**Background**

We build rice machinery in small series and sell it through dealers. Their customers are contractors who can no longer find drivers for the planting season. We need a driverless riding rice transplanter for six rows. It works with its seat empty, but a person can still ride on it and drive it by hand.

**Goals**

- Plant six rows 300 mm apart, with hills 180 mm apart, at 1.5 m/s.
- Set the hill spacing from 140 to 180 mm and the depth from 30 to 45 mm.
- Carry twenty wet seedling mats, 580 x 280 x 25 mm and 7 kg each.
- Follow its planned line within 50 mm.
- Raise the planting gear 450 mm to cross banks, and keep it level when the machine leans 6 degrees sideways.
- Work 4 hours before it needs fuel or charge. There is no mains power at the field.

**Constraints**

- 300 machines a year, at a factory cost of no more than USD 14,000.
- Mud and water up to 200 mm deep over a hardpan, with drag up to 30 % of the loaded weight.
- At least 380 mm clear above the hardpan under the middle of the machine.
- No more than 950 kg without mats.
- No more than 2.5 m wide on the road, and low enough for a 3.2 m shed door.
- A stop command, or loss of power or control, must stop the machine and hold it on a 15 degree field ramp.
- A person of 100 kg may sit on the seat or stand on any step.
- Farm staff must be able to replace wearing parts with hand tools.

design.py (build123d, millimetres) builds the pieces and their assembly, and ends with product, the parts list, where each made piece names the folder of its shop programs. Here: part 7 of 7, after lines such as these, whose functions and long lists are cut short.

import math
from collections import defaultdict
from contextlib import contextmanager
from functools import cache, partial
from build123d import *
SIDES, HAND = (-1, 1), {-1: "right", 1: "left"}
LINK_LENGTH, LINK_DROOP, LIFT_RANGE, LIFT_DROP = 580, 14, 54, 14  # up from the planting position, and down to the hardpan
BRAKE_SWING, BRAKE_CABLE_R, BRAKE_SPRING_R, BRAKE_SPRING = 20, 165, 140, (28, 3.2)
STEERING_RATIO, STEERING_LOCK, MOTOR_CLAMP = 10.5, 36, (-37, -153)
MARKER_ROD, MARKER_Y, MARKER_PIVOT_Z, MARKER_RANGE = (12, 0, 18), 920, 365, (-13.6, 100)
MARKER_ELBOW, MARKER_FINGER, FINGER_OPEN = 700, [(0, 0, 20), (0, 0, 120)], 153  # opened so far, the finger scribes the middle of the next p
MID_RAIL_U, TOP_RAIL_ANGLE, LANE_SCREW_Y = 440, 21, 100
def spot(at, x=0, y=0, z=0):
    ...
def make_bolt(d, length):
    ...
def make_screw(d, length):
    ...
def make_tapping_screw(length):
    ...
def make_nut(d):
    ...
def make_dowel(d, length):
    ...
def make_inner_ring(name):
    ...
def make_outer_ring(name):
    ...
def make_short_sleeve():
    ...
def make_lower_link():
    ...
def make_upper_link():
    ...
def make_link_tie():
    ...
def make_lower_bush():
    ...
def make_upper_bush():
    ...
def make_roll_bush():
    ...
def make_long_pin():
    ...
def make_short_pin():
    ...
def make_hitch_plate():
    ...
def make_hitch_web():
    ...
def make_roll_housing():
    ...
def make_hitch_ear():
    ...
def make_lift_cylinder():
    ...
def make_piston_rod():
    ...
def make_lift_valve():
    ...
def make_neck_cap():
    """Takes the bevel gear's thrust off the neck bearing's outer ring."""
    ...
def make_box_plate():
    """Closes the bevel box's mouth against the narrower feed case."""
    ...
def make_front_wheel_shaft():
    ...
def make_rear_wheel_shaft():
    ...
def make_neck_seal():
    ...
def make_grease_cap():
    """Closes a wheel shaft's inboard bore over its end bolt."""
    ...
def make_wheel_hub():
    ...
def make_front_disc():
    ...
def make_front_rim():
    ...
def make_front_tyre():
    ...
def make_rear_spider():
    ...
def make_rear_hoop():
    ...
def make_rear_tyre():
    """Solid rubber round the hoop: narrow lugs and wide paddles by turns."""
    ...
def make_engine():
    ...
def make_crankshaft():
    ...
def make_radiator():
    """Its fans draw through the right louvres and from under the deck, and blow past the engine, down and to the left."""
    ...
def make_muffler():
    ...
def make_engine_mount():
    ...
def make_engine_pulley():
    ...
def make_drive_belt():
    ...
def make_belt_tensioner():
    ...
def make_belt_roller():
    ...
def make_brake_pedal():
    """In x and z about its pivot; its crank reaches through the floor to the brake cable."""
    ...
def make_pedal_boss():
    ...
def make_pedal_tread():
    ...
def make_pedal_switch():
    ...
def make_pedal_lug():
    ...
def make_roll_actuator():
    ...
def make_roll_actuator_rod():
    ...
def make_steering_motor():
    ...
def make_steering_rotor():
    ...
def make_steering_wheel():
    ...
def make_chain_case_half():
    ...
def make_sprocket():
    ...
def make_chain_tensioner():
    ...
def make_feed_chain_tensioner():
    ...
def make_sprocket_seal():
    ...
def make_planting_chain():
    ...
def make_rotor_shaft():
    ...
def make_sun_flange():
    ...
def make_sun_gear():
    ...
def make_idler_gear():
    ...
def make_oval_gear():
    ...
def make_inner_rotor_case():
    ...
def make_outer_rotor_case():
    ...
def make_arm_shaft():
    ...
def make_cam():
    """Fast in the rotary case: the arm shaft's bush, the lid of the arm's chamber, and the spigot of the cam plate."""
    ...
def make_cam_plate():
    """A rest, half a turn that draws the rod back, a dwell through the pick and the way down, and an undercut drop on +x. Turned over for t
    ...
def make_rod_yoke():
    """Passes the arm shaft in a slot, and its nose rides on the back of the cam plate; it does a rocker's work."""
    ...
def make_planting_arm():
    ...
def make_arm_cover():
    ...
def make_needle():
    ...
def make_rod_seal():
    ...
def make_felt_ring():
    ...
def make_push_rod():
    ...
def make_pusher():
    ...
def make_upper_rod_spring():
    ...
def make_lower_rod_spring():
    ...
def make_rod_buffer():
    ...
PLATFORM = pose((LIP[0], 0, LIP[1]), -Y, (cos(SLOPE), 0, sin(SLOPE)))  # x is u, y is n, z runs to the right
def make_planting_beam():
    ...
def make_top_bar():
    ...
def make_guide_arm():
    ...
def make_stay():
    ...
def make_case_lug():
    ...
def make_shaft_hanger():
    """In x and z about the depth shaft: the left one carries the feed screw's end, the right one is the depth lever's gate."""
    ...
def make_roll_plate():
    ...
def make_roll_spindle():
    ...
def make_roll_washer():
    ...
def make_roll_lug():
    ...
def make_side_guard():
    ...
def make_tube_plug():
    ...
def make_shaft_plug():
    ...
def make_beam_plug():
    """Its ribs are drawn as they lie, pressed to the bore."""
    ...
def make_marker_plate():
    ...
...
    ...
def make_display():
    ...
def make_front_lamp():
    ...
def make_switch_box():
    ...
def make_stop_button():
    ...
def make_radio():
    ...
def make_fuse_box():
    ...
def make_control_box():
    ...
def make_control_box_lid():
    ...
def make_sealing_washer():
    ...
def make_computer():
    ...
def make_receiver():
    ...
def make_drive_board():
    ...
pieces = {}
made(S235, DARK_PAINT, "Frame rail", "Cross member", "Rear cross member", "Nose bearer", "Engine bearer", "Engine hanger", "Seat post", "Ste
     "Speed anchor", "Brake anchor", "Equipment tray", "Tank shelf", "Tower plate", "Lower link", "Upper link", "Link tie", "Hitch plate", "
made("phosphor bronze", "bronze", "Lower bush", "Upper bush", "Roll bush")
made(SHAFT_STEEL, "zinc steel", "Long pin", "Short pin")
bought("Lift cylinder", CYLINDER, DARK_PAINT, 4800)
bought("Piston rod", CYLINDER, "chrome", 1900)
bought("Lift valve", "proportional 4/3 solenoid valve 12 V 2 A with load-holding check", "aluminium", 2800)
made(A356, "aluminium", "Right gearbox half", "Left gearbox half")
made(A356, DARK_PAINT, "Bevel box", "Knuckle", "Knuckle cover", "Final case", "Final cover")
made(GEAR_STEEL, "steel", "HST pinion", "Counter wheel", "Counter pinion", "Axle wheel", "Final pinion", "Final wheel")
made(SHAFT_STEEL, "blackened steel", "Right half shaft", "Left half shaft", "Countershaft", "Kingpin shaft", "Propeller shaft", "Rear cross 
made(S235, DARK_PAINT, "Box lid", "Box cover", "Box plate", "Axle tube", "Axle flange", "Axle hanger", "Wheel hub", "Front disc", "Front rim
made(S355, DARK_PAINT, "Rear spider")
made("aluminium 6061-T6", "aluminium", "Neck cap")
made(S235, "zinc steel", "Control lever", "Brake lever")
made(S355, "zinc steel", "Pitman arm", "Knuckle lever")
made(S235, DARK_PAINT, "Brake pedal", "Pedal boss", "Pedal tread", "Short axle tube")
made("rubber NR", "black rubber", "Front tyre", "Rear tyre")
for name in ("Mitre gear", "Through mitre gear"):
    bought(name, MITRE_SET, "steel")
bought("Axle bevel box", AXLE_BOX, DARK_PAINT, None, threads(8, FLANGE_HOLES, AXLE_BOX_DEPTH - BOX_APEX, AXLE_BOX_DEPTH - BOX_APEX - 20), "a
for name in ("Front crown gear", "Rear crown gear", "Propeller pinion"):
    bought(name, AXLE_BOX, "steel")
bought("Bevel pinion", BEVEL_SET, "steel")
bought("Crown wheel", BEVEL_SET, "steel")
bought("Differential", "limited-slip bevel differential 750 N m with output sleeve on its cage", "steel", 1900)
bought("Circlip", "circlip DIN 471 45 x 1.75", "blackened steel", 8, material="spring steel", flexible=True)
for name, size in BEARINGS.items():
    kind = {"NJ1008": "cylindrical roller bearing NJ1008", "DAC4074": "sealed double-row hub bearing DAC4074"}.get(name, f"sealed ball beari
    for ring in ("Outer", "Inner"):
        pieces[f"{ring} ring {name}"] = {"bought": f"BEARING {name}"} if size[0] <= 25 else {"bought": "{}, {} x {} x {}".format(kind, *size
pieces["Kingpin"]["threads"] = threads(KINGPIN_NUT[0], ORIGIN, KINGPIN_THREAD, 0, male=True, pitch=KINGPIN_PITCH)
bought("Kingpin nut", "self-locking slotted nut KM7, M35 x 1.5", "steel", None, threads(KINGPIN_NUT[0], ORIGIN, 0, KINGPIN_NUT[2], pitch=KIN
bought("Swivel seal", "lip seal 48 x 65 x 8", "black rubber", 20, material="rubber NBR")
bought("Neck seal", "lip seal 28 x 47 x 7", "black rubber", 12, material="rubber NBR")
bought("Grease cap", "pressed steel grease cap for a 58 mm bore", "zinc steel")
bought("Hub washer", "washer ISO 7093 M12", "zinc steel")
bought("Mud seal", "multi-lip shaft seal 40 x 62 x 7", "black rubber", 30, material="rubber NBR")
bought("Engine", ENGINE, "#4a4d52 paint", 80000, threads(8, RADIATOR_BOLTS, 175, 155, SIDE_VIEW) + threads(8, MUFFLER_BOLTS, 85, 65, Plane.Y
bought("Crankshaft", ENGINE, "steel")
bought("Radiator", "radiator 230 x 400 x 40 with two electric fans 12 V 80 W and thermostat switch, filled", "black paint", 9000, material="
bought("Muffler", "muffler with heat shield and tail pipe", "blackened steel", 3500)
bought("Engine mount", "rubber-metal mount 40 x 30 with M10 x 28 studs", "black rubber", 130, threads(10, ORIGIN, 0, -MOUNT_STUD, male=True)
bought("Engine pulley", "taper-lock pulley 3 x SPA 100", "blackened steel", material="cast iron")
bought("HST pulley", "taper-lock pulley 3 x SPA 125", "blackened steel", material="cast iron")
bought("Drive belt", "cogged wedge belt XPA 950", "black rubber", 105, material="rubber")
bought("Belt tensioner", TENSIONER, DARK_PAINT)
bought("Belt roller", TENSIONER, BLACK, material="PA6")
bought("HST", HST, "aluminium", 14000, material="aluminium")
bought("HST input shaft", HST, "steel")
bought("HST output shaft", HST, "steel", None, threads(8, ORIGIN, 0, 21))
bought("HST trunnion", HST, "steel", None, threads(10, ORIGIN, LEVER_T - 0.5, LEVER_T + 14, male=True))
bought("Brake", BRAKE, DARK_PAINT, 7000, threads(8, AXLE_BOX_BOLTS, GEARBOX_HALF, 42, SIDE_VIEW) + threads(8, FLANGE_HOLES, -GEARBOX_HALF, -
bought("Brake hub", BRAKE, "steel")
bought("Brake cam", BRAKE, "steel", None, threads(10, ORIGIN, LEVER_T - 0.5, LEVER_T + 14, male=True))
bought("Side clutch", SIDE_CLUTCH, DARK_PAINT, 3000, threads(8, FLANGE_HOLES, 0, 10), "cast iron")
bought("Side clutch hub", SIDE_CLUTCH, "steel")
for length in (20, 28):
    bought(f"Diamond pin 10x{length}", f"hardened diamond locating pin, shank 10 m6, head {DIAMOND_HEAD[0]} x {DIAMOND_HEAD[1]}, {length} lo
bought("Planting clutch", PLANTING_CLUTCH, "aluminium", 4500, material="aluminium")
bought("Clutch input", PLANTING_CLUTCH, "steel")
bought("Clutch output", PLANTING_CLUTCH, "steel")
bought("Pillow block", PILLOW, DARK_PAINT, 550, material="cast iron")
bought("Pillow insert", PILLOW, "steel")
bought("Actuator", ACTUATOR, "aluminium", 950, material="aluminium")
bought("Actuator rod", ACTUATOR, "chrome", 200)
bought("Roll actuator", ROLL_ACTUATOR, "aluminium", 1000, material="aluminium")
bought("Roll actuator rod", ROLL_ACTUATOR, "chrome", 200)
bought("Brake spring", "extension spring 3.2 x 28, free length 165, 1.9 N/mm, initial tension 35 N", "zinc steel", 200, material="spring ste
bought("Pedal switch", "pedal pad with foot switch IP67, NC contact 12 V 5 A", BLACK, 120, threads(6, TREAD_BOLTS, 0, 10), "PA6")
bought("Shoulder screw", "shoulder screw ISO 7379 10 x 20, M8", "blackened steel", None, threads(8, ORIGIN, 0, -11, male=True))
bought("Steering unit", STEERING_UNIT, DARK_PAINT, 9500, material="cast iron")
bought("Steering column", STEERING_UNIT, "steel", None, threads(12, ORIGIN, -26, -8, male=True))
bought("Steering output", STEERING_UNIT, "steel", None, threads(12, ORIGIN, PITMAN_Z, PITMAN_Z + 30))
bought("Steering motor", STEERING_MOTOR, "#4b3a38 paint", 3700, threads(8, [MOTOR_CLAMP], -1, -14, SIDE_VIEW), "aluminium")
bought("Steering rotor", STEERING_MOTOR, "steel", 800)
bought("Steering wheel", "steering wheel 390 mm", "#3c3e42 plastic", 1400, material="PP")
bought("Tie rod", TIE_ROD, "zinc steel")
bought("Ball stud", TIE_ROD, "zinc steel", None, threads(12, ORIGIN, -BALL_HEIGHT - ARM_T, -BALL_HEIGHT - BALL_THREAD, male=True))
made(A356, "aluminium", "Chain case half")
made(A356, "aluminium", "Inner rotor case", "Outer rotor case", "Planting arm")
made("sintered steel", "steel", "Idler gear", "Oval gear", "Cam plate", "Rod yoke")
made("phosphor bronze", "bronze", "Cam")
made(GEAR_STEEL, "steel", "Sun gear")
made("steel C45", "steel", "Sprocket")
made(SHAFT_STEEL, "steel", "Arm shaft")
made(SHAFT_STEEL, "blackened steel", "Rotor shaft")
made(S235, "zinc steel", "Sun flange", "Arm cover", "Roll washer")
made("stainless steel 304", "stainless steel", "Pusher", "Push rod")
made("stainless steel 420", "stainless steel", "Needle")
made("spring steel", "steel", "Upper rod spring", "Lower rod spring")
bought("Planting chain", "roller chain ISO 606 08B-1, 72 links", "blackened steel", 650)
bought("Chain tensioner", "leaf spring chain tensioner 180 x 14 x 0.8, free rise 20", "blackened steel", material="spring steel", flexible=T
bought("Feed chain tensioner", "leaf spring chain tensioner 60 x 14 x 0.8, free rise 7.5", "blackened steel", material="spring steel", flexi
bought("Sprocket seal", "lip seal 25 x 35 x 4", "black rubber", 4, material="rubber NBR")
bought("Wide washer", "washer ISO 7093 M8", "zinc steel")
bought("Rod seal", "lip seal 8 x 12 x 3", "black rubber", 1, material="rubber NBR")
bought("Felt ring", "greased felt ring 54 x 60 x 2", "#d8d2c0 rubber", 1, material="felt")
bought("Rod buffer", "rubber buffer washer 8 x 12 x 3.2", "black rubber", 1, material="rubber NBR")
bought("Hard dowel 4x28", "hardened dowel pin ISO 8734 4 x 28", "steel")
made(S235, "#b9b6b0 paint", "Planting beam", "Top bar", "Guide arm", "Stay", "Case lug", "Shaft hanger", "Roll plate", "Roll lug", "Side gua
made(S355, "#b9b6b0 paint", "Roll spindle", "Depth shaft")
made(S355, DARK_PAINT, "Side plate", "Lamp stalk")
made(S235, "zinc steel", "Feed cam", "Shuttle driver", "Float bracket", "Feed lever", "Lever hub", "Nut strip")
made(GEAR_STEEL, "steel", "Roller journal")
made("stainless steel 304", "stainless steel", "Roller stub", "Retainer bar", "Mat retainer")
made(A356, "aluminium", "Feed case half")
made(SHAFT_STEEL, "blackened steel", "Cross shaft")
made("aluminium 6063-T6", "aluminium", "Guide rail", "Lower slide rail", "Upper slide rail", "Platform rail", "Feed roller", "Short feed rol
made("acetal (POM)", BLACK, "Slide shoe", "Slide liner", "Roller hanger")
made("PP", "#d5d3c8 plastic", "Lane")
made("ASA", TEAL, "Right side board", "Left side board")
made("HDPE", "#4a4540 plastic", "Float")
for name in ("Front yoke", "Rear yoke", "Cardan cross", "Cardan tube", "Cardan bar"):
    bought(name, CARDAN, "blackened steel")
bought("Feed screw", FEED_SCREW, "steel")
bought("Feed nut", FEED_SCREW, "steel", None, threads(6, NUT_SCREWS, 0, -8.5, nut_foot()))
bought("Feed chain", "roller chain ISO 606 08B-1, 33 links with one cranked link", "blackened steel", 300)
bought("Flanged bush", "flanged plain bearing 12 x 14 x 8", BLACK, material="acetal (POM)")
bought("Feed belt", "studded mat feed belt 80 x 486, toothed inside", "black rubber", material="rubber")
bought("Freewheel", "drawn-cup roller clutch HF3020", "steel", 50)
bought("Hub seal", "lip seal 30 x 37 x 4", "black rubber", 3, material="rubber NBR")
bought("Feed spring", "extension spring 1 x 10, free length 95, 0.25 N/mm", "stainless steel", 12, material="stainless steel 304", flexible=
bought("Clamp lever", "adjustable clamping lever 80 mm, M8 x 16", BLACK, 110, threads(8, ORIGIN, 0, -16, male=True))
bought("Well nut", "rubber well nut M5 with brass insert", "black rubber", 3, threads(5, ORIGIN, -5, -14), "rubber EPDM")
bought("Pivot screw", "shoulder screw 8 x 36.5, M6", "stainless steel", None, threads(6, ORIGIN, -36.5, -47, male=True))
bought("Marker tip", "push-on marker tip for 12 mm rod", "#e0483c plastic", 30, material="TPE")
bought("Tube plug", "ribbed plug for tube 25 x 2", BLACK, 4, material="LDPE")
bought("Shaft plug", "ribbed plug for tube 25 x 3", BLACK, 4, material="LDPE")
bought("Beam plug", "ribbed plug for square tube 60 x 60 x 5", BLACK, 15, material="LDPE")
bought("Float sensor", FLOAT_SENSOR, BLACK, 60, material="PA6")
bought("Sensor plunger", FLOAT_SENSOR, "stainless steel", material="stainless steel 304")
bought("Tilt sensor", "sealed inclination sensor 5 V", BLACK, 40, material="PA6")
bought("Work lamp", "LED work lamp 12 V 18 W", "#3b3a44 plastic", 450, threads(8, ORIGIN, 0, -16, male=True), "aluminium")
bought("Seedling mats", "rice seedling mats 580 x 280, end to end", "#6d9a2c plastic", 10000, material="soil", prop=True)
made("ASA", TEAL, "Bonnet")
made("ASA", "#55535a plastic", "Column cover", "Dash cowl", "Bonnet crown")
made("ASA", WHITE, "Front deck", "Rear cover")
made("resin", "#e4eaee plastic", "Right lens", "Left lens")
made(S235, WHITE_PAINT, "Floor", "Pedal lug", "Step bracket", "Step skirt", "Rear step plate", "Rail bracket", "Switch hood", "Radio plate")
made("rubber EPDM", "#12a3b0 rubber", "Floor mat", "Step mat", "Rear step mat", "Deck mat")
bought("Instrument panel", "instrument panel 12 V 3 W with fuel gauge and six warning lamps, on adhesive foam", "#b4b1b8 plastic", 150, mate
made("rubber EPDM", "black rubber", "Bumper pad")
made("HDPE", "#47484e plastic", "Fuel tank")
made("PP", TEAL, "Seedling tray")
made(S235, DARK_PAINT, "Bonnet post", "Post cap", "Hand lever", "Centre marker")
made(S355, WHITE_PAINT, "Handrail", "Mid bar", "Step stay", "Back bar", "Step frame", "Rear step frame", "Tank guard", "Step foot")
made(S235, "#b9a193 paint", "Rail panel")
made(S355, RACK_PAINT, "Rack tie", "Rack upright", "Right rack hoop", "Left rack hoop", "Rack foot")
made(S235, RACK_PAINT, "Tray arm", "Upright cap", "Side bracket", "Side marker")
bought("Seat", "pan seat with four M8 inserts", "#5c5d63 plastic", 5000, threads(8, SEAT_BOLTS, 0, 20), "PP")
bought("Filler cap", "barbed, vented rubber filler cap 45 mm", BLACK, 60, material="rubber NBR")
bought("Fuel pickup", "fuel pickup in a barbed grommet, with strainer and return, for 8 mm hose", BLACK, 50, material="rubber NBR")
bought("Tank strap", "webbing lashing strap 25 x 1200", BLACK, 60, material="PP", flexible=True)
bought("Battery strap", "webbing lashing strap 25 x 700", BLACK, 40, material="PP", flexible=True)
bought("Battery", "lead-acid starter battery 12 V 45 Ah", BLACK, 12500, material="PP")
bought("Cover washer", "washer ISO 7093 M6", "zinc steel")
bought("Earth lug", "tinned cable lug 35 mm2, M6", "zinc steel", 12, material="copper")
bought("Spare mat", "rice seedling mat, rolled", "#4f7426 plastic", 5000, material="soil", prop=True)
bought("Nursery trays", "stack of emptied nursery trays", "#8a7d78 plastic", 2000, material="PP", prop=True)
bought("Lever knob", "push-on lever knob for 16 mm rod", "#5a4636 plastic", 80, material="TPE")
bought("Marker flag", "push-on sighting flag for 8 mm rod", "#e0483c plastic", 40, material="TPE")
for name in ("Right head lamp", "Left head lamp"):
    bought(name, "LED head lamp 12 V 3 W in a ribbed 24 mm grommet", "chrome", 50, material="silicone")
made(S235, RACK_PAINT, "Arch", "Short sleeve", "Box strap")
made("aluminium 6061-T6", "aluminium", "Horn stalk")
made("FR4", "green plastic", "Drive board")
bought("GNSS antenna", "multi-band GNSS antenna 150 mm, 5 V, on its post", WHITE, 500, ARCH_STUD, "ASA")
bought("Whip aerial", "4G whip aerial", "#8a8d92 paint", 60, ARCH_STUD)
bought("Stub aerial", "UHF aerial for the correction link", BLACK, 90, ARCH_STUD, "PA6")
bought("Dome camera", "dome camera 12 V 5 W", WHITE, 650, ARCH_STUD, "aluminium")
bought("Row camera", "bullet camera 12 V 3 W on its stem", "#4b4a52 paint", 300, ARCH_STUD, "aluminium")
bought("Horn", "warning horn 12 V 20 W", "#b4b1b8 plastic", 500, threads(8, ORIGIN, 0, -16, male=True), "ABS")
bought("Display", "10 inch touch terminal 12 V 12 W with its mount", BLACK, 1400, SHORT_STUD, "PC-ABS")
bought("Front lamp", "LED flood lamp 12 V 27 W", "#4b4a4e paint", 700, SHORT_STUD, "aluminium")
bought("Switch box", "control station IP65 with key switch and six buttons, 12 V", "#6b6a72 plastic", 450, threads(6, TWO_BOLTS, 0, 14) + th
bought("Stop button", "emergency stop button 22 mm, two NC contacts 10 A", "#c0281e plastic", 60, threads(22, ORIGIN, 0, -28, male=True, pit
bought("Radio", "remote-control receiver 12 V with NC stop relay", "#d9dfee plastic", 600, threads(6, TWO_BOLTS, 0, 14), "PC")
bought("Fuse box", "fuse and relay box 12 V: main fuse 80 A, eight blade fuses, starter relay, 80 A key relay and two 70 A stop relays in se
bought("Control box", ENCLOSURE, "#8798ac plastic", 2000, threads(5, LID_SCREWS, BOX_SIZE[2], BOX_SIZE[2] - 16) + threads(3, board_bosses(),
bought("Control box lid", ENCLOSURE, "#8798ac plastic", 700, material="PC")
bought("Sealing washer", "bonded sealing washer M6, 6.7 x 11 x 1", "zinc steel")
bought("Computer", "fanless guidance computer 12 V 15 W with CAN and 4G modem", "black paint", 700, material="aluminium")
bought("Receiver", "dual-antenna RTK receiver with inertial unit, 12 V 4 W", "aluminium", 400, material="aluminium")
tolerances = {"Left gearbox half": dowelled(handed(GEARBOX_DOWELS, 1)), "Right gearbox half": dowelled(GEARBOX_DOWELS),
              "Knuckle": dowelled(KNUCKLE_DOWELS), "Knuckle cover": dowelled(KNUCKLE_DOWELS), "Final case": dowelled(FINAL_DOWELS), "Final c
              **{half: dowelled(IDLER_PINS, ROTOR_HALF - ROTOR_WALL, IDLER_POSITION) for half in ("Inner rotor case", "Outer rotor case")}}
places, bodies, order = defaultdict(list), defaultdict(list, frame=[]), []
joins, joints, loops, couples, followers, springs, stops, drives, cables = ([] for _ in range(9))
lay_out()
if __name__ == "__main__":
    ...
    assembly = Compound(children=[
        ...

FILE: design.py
        *[at * make_marker_tip() for at in places["Marker tip"]],  # Marker tip
        *[at * make_left_rack_hoop() for at in places["Left rack hoop"]],  # Left rack hoop
        *[at * make_engine_mount() for at in places["Engine mount"]],  # Engine mount
        *[at * make_belt_tensioner() for at in places["Belt tensioner"]],  # Belt tensioner
        *[at * make_belt_roller() for at in places["Belt roller"]],  # Belt roller
        *[at * make_bolt(10, 40) for at in places["Bolt M10x40"]],  # Bolt M10x40
        *[at * make_engine() for at in places["Engine"]],  # Engine
        *[at * make_crankshaft() for at in places["Crankshaft"]],  # Crankshaft
        *[at * make_engine_pulley() for at in places["Engine pulley"]],  # Engine pulley
        *[at * make_radiator() for at in places["Radiator"]],  # Radiator
        *[at * make_muffler() for at in places["Muffler"]],  # Muffler
        *[at * make_drive_belt() for at in places["Drive belt"]],  # Drive belt
        *[at * make_battery() for at in places["Battery"]],  # Battery
        *[at * make_battery_strap() for at in places["Battery strap"]],  # Battery strap
        *[at * make_lift_valve() for at in places["Lift valve"]],  # Lift valve
        *[at * make_fuse_box() for at in places["Fuse box"]],  # Fuse box
        *[at * make_earth_lug() for at in places["Earth lug"]],  # Earth lug
        *[at * make_bolt(6, 12) for at in places["Bolt M6x12"]],  # Bolt M6x12
        *[at * make_handrail() for at in places["Handrail"]],  # Handrail
        *[at * make_mid_bar() for at in places["Mid bar"]],  # Mid bar
        *[at * make_step_frame() for at in places["Step frame"]],  # Step frame
        *[at * make_rear_step_frame() for at in places["Rear step frame"]],  # Rear step frame
        *[at * make_step_bracket() for at in places["Step bracket"]],  # Step bracket
        *[at * make_step_skirt() for at in places["Step skirt"]],  # Step skirt
        *[at * make_step_stay() for at in places["Step stay"]],  # Step stay
        *[at * make_tank_guard() for at in places["Tank guard"]],  # Tank guard
        *[at * make_rail_bracket() for at in places["Rail bracket"]],  # Rail bracket
        *[at * make_step_foot() for at in places["Step foot"]],  # Step foot
        *[at * make_tube_plug() for at in places["Tube plug"]],  # Tube plug
        *[at * make_bolt(8, 50) for at in places["Bolt M8x50"]],  # Bolt M8x50
        *[at * make_rear_step_plate() for at in places["Rear step plate"]],  # Rear step plate
        *[at * make_bolt(8, 80) for at in places["Bolt M8x80"]],  # Bolt M8x80
        *[at * make_rear_step_mat() for at in places["Rear step mat"]],  # Rear step mat
        *[at * make_rail_panel() for at in places["Rail panel"]],  # Rail panel
        *[at * make_tapping_screw(13) for at in places["Tapping screw 13"]],  # Tapping screw 13
        *[at * make_radio_plate() for at in places["Radio plate"]],  # Radio plate
        *[at * make_fuel_tank() for at in places["Fuel tank"]],  # Fuel tank
        *[at * make_fuel_pickup() for at in places["Fuel pickup"]],  # Fuel pickup
        *[at * make_filler_cap() for at in places["Filler cap"]],  # Filler cap
        *[at * make_tank_strap() for at in places["Tank strap"]],  # Tank strap
        *[at * make_lower_link() for at in places["Lower link"]],  # Lower link
        *[at * make_link_tie() for at in places["Link tie"]],  # Link tie
        *[at * make_lower_bush() for at in places["Lower bush"]],  # Lower bush
        *[at * make_long_pin() for at in places["Long pin"]],  # Long pin
        *[at * make_upper_link() for at in places["Upper link"]],  # Upper link
        *[at * make_upper_bush() for at in places["Upper bush"]],  # Upper bush
        *[at * make_short_pin() for at in places["Short pin"]],  # Short pin
        *[at * make_lift_cylinder() for at in places["Lift cylinder"]],  # Lift cylinder
        *[at * make_piston_rod() for at in places["Piston rod"]],  # Piston rod
        *[at * make_roll_housing() for at in places["Roll housing"]],  # Roll housing
        *[at * make_hitch_plate() for at in places["Hitch plate"]],  # Hitch plate
        *[at * make_hitch_web() for at in places["Hitch web"]],  # Hitch web
        *[at * make_hitch_ear() for at in places["Hitch ear"]],  # Hitch ear
        *[at * make_roll_bush() for at in places["Roll bush"]],  # Roll bush
        *[at * make_front_wheel_shaft() for at in places["Front wheel shaft"]],  # Front wheel shaft
        *[at * make_grease_cap() for at in places["Grease cap"]],  # Grease cap
        *[at * make_wheel_hub() for at in places["Wheel hub"]],  # Wheel hub
        *[at * make_front_disc() for at in places["Front disc"]],  # Front disc
        *[at * make_front_rim() for at in places["Front rim"]],  # Front rim
        *[at * make_front_tyre() for at in places["Front tyre"]],  # Front tyre
        *[at * make_rear_wheel_shaft() for at in places["Rear wheel shaft"]],  # Rear wheel shaft
        *[at * make_rear_spider() for at in places["Rear spider"]],  # Rear spider
        *[at * make_rear_hoop() for at in places["Rear hoop"]],  # Rear hoop
        *[at * make_rear_tyre() for at in places["Rear tyre"]],  # Rear tyre
        *[at * make_planting_beam() for at in places["Planting beam"]],  # Planting beam
        *[at * make_case_lug() for at in places["Case lug"]],  # Case lug
        *[at * make_shaft_hanger() for at in places["Shaft hanger"]],  # Shaft hanger
        *[at * make_guide_arm() for at in places["Guide arm"]],  # Guide arm
        *[at * make_roll_plate() for at in places["Roll plate"]],  # Roll plate
        *[at * make_roll_spindle() for at in places["Roll spindle"]],  # Roll spindle
        *[at * make_stay() for at in places["Stay"]],  # Stay
        *[at * make_top_bar() for at in places["Top bar"]],  # Top bar
        *[at * make_roll_lug() for at in places["Roll lug"]],  # Roll lug
        *[at * make_side_guard() for at in places["Side guard"]],  # Side guard
        *[at * make_marker_plate() for at in places["Marker plate"]],  # Marker plate
        *[at * make_marker_rest() for at in places["Marker rest"]],  # Marker rest
        *[at * make_depth_lever() for at in places["Depth lever"]],  # Depth lever
        *[at * make_depth_shaft() for at in places["Depth shaft"]],  # Depth shaft
        *[at * make_float_arm() for at in places["Float arm"]],  # Float arm
        *[at * make_clamp_lever() for at in places["Clamp lever"]],  # Clamp lever
        *[at * make_shaft_plug() for at in places["Shaft plug"]],  # Shaft plug
        *[at * make_beam_plug() for at in places["Beam plug"]],  # Beam plug
        *[at * make_float() for at in places["Float"]],  # Float
        *[at * make_well_nut() for at in places["Well nut"]],  # Well nut
        *[at * make_float_bracket() for at in places["Float bracket"]],  # Float bracket
        *[at * make_screw(5, 16) for at in places["Screw M5x16"]],  # Screw M5x16
        *[at * make_pivot_screw() for at in places["Pivot screw"]],  # Pivot screw
        *[at * make_nut(6) for at in places["Nut M6"]],  # Nut M6
        *[at * make_float_sensor() for at in places["Float sensor"]],  # Float sensor
        *[at * make_sensor_plunger() for at in places["Sensor plunger"]],  # Sensor plunger
        *[at * make_chain_case_half() for at in places["Chain case half"]],  # Chain case half
        *[at * make_outer_ring("6005") for at in places["Outer ring 6005"]],  # Outer ring 6005
        *[at * make_inner_ring("6005") for at in places["Inner ring 6005"]],  # Inner ring 6005
        *[at * make_sprocket() for at in places["Sprocket"]],  # Sprocket
        *[at * make_planting_chain() for at in places["Planting chain"]],  # Planting chain
        *[at * make_chain_tensioner() for at in places["Chain tensioner"]],  # Chain tensioner
        *[at * make_sprocket_seal() for at in places["Sprocket seal"]],  # Sprocket seal
        *[at * make_sun_flange() for at in places["Sun flange"]],  # Sun flange
        *[at * make_rotor_shaft() for at in places["Rotor shaft"]],  # Rotor shaft
        *[at * make_inner_rotor_case() for at in places["Inner rotor case"]],  # Inner rotor case
        *[at * make_outer_ring("6806") for at in places["Outer ring 6806"]],  # Outer ring 6806
        *[at * make_inner_ring("6806") for at in places["Inner ring 6806"]],  # Inner ring 6806
        *[at * make_sun_gear() for at in places["Sun gear"]],  # Sun gear
        *[at * make_dowel(8, 45) for at in places["Dowel 8x45"]],  # Dowel 8x45
        *[at * make_idler_gear() for at in places["Idler gear"]],  # Idler gear
        *[at * make_oval_gear() for at in places["Oval gear"]],  # Oval gear
        *[at * make_outer_ring("6800") for at in places["Outer ring 6800"]],  # Outer ring 6800
        *[at * make_inner_ring("6800") for at in places["Inner ring 6800"]],  # Inner ring 6800
        *[at * make_arm_shaft() for at in places["Arm shaft"]],  # Arm shaft
        *[at * make_outer_rotor_case() for at in places["Outer rotor case"]],  # Outer rotor case
        *[at * make_cam() for at in places["Cam"]],  # Cam
        *[at * make_cam_plate() for at in places["Cam plate"]],  # Cam plate
        *[at * make_screw(5, 20) for at in places["Screw M5x20"]],  # Screw M5x20
        *[at * make_felt_ring() for at in places["Felt ring"]],  # Felt ring
        *[at * make_planting_arm() for at in places["Planting arm"]],  # Planting arm
        *[at * make_rod_seal() for at in places["Rod seal"]],  # Rod seal
        *[at * make_rod_buffer() for at in places["Rod buffer"]],  # Rod buffer
        *[at * make_upper_rod_spring() for at in places["Upper rod spring"]],  # Upper rod spring
        *[at * make_rod_yoke() for at in places["Rod yoke"]],  # Rod yoke
        *[at * make_push_rod() for at in places["Push rod"]],  # Push rod
        *[at * make_pusher() for at in places["Pusher"]],  # Pusher
        *[at * make_screw(4, 16) for at in places["Screw M4x16"]],  # Screw M4x16
        *[at * make_arm_cover() for at in places["Arm cover"]],  # Arm cover
        *[at * make_screw(4, 10) for at in places["Screw M4x10"]],  # Screw M4x10
        *[at * make_needle() for at in places["Needle"]],  # Needle
        *[at * make_dowel(4, 28) for at in places["Hard dowel 4x28"]],  # Hard dowel 4x28
        *[at * make_lower_rod_spring() for at in places["Lower rod spring"]],  # Lower rod spring
        *[at * make_bolt(8, 100) for at in places["Bolt M8x100"]],  # Bolt M8x100
        *[at * make_flanged_bush() for at in places["Flanged bush"]],  # Flanged bush
        *[at * make_feed_case_half() for at in places["Feed case half"]],  # Feed case half
        *[at * make_feed_chain() for at in places["Feed chain"]],  # Feed chain
        *[at * make_feed_chain_tensioner() for at in places["Feed chain tensioner"]],  # Feed chain tensioner
        *[at * make_box_plate() for at in places["Box plate"]],  # Box plate
        *[at * make_neck_cap() for at in places["Neck cap"]],  # Neck cap
        *[at * make_neck_seal() for at in places["Neck seal"]],  # Neck seal
        *[at * make_bolt(8, 200) for at in places["Bolt M8x200"]],  # Bolt M8x200
        *[at * make_feed_nut() for at in places["Feed nut"]],  # Feed nut
        *[at * make_feed_screw() for at in places["Feed screw"]],  # Feed screw
        *[at * make_feed_cam() for at in places["Feed cam"]],  # Feed cam
        *[at * make_front_yoke() for at in places["Front yoke"]],  # Front yoke
        *[at * make_cardan_cross() for at in places["Cardan cross"]],  # Cardan cross
        *[at * make_cardan_tube() for at in places["Cardan tube"]],  # Cardan tube
        *[at * make_cardan_bar() for at in places["Cardan bar"]],  # Cardan bar
        *[at * make_rear_yoke() for at in places["Rear yoke"]],  # Rear yoke
        *[at * make_cross_shaft() for at in places["Cross shaft"]],  # Cross shaft
        *[at * make_tilt_sensor() for at in places["Tilt sensor"]],  # Tilt sensor
        *[at * make_bolt(6, 45) for at in places["Bolt M6x45"]],  # Bolt M6x45
        *[at * make_lower_slide_rail() for at in places["Lower slide rail"]],  # Lower slide rail
        *[at * make_upper_slide_rail() for at in places["Upper slide rail"]],  # Upper slide rail
        *[at * make_platform_rail() for at in places["Platform rail"]],  # Platform rail
        *[at * make_slide_liner() for at in places["Slide liner"]],  # Slide liner
        *[at * make_nut_strip() for at in places["Nut strip"]],  # Nut strip
        *[at * make_slide_shoe() for at in places["Slide shoe"]],  # Slide shoe
        *[at * make_lane() for at in places["Lane"]],  # Lane
        *[at * make_roller_hanger() for at in places["Roller hanger"]],  # Roller hanger
        *[at * make_roller_journal() for at in places["Roller journal"]],  # Roller journal
        *[at * make_lever_hub() for at in places["Lever hub"]],  # Lever hub
        *[at * make_feed_lever() for at in places["Feed lever"]],  # Feed lever
        *[at * make_freewheel() for at in places["Freewheel"]],  # Freewheel
        *[at * make_hub_seal() for at in places["Hub seal"]],  # Hub seal
        *[at * make_dowel(10, 120) for at in places["Dowel 10x120"]],  # Dowel 10x120
        *[at * make_feed_roller() for at in places["Feed roller"]],  # Feed roller
        *[at * make_dowel(5, 32) for at in places["Dowel 5x32"]],  # Dowel 5x32
        *[at * make_roller_stub() for at in places["Roller stub"]],  # Roller stub
        *[at * make_short_feed_roller() for at in places["Short feed roller"]],  # Short feed roller
        *[at * make_feed_belt() for at in places["Feed belt"]],  # Feed belt
        *[at * make_tapping_screw(19) for at in places["Tapping screw 19"]],  # Tapping screw 19
        *[at * make_feed_spring() for at in places["Feed spring"]],  # Feed spring
        *[at * make_seedling_mats() for at in places["Seedling mats"]],  # Seedling mats
        *[at * make_retainer_bar() for at in places["Retainer bar"]],  # Retainer bar
        *[at * make_mat_retainer() for at in places["Mat retainer"]],  # Mat retainer
        *[at * make_side_plate() for at in places["Side plate"]],  # Side plate
        *[at * make_lamp_stalk() for at in places["Lamp stalk"]],  # Lamp stalk
        *[at * make_right_side_board() for at in places["Right side board"]],  # Right side board
        *[at * make_work_lamp() for at in places["Work lamp"]],  # Work lamp
        *[at * make_left_side_board() for at in places["Left side board"]],  # Left side board
        *[at * make_guide_rail() for at in places["Guide rail"]],  # Guide rail
        *[at * make_bolt(6, 30) for at in places["Bolt M6x30"]],  # Bolt M6x30
        *[at * make_bolt(6, 50) for at in places["Bolt M6x50"]],  # Bolt M6x50
        *[at * make_shuttle_driver() for at in places["Shuttle driver"]],  # Shuttle driver
        *[at * make_screw(6, 14) for at in places["Screw M6x14"]],  # Screw M6x14
        *[at * make_line_marker() for at in places["Line marker"]],  # Line marker
        *[at * make_marker_finger() for at in places["Marker finger"]],  # Marker finger
        *[at * make_dowel(6, 32) for at in places["Dowel 6x32"]],  # Dowel 6x32
        *[at * make_roll_washer() for at in places["Roll washer"]],  # Roll washer
        *[at * make_bolt(12, 30) for at in places["Bolt M12x30"]],  # Bolt M12x30
        *[at * make_roll_actuator() for at in places["Roll actuator"]],  # Roll actuator
        *[at * make_roll_actuator_rod() for at in places["Roll actuator rod"]],  # Roll actuator rod
        *[at * make_back_bar() for at in places["Back bar"]],  # Back bar
        *[at * make_bolt(6, 60) for at in places["Bolt M6x60"]],  # Bolt M6x60
        *[at * make_floor() for at in places["Floor"]],  # Floor
        *[at * make_pedal_lug() for at in places["Pedal lug"]],  # Pedal lug
        *[at * make_brake_pedal() for at in places["Brake pedal"]],  # Brake pedal
        *[at * make_pedal_boss() for at in places["Pedal boss"]],  # Pedal boss
        *[at * make_pedal_tread() for at in places["Pedal tread"]],  # Pedal tread
        *[at * make_pedal_switch() for at in places["Pedal switch"]],  # Pedal switch
        *[at * make_front_deck() for at in places["Front deck"]],  # Front deck
        *[at * make_cover_washer() for at in places["Cover washer"]],  # Cover washer
        *[at * make_floor_mat() for at in places["Floor mat"]],  # Floor mat
        *[at * make_step_mat() for at in places["Step mat"]],  # Step mat
        *[at * make_deck_mat() for at in places["Deck mat"]],  # Deck mat
        *[at * make_bumper_pad() for at in places["Bumper pad"]],  # Bumper pad
        *[at * make_rear_cover() for at in places["Rear cover"]],  # Rear cover
        *[at * make_tapping_screw(16) for at in places["Tapping screw 16"]],  # Tapping screw 16
        *[at * make_seat() for at in places["Seat"]],  # Seat
        *[at * make_column_cover() for at in places["Column cover"]],  # Column cover
        *[at * make_dash_cowl() for at in places["Dash cowl"]],  # Dash cowl
        *[at * make_instrument_panel() for at in places["Instrument panel"]],  # Instrument panel
        *[at * make_steering_motor() for at in places["Steering motor"]],  # Steering motor
        *[at * make_steering_rotor() for at in places["Steering rotor"]],  # Steering rotor
        *[at * make_steering_wheel() for at in places["Steering wheel"]],  # Steering wheel
        *[at * make_bonnet() for at in places["Bonnet"]],  # Bonnet
        *[at * make_right_head_lamp() for at in places["Right head lamp"]],  # Right head lamp
        *[at * make_right_lens() for at in places["Right lens"]],  # Right lens
        *[at * make_left_head_lamp() for at in places["Left head lamp"]],  # Left head lamp
        *[at * make_left_lens() for at in places["Left lens"]],  # Left lens
        *[at * make_bonnet_crown() for at in places["Bonnet crown"]],  # Bonnet crown
        *[at * make_bolt(6, 20) for at in places["Bolt M6x20"]],  # Bolt M6x20
        *[at * make_hand_lever() for at in places["Hand lever"]],  # Hand lever
        *[at * make_bolt(10, 30) for at in places["Bolt M10x30"]],  # Bolt M10x30
        *[at * make_lever_knob() for at in places["Lever knob"]],  # Lever knob
        *[at * make_centre_marker() for at in places["Centre marker"]],  # Centre marker
        *[at * make_marker_flag() for at in places["Marker flag"]],  # Marker flag
        *[at * make_seedling_tray() for at in places["Seedling tray"]],  # Seedling tray
        *[at * make_tapping_screw(9.5) for at in places["Tapping screw 9.5"]],  # Tapping screw 9.5
        *[at * make_arch() for at in places["Arch"]],  # Arch
        *[at * make_short_sleeve() for at in places["Short sleeve"]],  # Short sleeve
        *[at * make_bolt(8, 35) for at in places["Bolt M8x35"]],  # Bolt M8x35
        *[at * make_gnss_antenna() for at in places["GNSS antenna"]],  # GNSS antenna
        *[at * make_whip_aerial() for at in places["Whip aerial"]],  # Whip aerial
        *[at * make_stub_aerial() for at in places["Stub aerial"]],  # Stub aerial
        *[at * make_dome_camera() for at in places["Dome camera"]],  # Dome camera
        *[at * make_row_camera() for at in places["Row camera"]],  # Row camera
        *[at * make_horn_stalk() for at in places["Horn stalk"]],  # Horn stalk
        *[at * make_bolt(8, 40) for at in places["Bolt M8x40"]],  # Bolt M8x40
        *[at * make_horn() for at in places["Horn"]],  # Horn
        *[at * make_display() for at in places["Display"]],  # Display
        *[at * make_front_lamp() for at in places["Front lamp"]],  # Front lamp
        *[at * make_switch_hood() for at in places["Switch hood"]],  # Switch hood
        *[at * make_switch_box() for at in places["Switch box"]],  # Switch box
        *[at * make_radio() for at in places["Radio"]],  # Radio
        *[at * make_stop_button() for at in places["Stop button"]],  # Stop button
        *[at * make_control_box() for at in places["Control box"]],  # Control box
        *[at * make_sealing_washer() for at in places["Sealing washer"]],  # Sealing washer
        *[at * make_drive_board() for at in places["Drive board"]],  # Drive board
        *[at * make_computer() for at in places["Computer"]],  # Computer
        *[at * make_receiver() for at in places["Receiver"]],  # Receiver
        *[at * make_screw(3, 8) for at in places["Screw M3x8"]],  # Screw M3x8
        *[at * make_control_box_lid() for at in places["Control box lid"]],  # Control box lid
        *[at * make_spare_mat() for at in places["Spare mat"]],  # Spare mat
        *[at * make_nursery_trays() for at in places["Nursery trays"]],  # Nursery trays
    ])

    product = {
        "name": "Driverless six-row rice transplanter",
        "yearly": 300,

        "pieces": {name: pieces[name] for name in places},
        "bodies": bodies, "joins": joins, "joints": joints, "loops": loops, "couples": couples, "followers": followers,
        "springs": springs, "stops": stops, "drives": drives, "order": order, "tolerances": tolerances,
        # Supply rails
        #   BAT   12 V, 45 Ah battery and 60 A alternator, frame return: the starter, and behind the 80 A main fuse the key switch and the key relay; 45 A mean, 70 A peak
        #   KEY   12 V from the 80 A key relay: fans 13 A, lamps and instruments 6 A, the control box's logic, computer and receiver 5 A, and the stop relays
        #   RUN   12 V 46 A peak through two 70 A stop relays in series. Their coils, side by side, lie in series with the stop button, the remote's NC relay and the board's watchdog, which opens when the controller's pulses stop.
        #         It feeds the steering motor (25 A peak), the engine's stop solenoid, the board's bridges and switches (15 A on two contacts) and, through the pedal switch, both actuators' clutches.
        #         Without it the engine stops, the HST springs to neutral, the planting clutch opens, the lift locks and the spring applies the brake.
        #         The board holds the link between the two relays at 5 V through 10 kohm, over a core of gland 1's lead. At each start the controller reads it before its first pulse:
        #         12 V means that the first relay has welded, 0 V that the second has, and then it sends no pulses
        #   5 V   1 A on the drive board: three potentiometers, float sensor, tilt sensor. 3.3 V 0.8 A: controller and CAN
        # Drivers and inputs
        #   steering motor and encoder, governor  their own drivers, on CAN        8 mm supply from the fuse box, 5 mm CAN leads from gland 9
        #   speed, brake and levelling actuators  DRV8871 bridges, 3.2 A each      6 mm six-core leads from glands 2 to 4, with their potentiometers and clutches
        #   actuators' clutches, 0.5 A each       RUN through the pedal switch     the switch box's manual button frees the speed actuator alone, for the hand lever
        #   lift valve, planting clutch, horn     low-side switches, 2 A each      leads from glands 5, 6 and 8
        #   float and tilt sensors                analogue inputs                  5 mm lead from gland 7 along the upper link
        #   computer and RTK receiver             fused outlets of the board       4 mm leads in the box, and a serial lead between the two
        #   display, cameras, 4G aerials          computer                         leads from glands 10 to 12 up the right rack
        #   GNSS antennas, correction aerial      RTK receiver                     leads from glands 13 to 15
        "cables": cables,
        "rolls": {"along": [1, 0, 0], "driven_by": "right rear wheel",
                  "wheels": [[f"{HAND[s]} {end} wheel", f"{end.title()} tyre-{k + 1}"] for end in ("front", "rear") for k, s in enumerate(SIDES)]},
        "tools": [{"on": "Platform rail-1", "at": spot(PLATFORM, MID_RAIL_U), "payload_kg": 84}],  # twelve wet mats
        "carries": [{"on": ["Seat-1"], "newtons": 1000}, {"on": ["Floor mat-1"], "newtons": 1000}, {"on": ["Rear step mat-2"], "newtons": 1000}, {"on": ["Seedling tray-7"], "newtons": 70}],
        "show": [{"move": {"crankshaft": 360, "left marker": 70, "lift": 0, "levelling": 0, "planting": 0}, "seconds": 0.4},
                 {"move": {"left marker finger": FINGER_OPEN, "lift": 0, "levelling": 0, "planting": 0}, "seconds": 0.4},
                 {"move": {"left marker": MARKER_RANGE[1], "speed lever": 15, "lift": 0, "levelling": 0, "planting": 0}, "seconds": 0.3},
                 {"move": {"crankshaft": 2520, "right rear wheel": 217, "planting": 1800, "lift": 0, "levelling": 0}, "seconds": 4, "steady": True},
                 {"move": {"lift": LIFT_RANGE, "steering": STEERING_LOCK, "levelling": 0, "planting": 1800, "speed lever": 0, "brake lever": -BRAKE_SWING}, "seconds": 1.5},
                 {"move": {"lift": LIFT_RANGE, "levelling": 5, "planting": 1800}, "seconds": 0.5},
                 {"move": {"lift": 0, "steering": 0, "levelling": 0, "planting": 1800, "brake lever": 0}, "seconds": 1.2}],
        "spec": {"grams": 825000, "volts": 12, "size": [None, 2220, None]},
    }
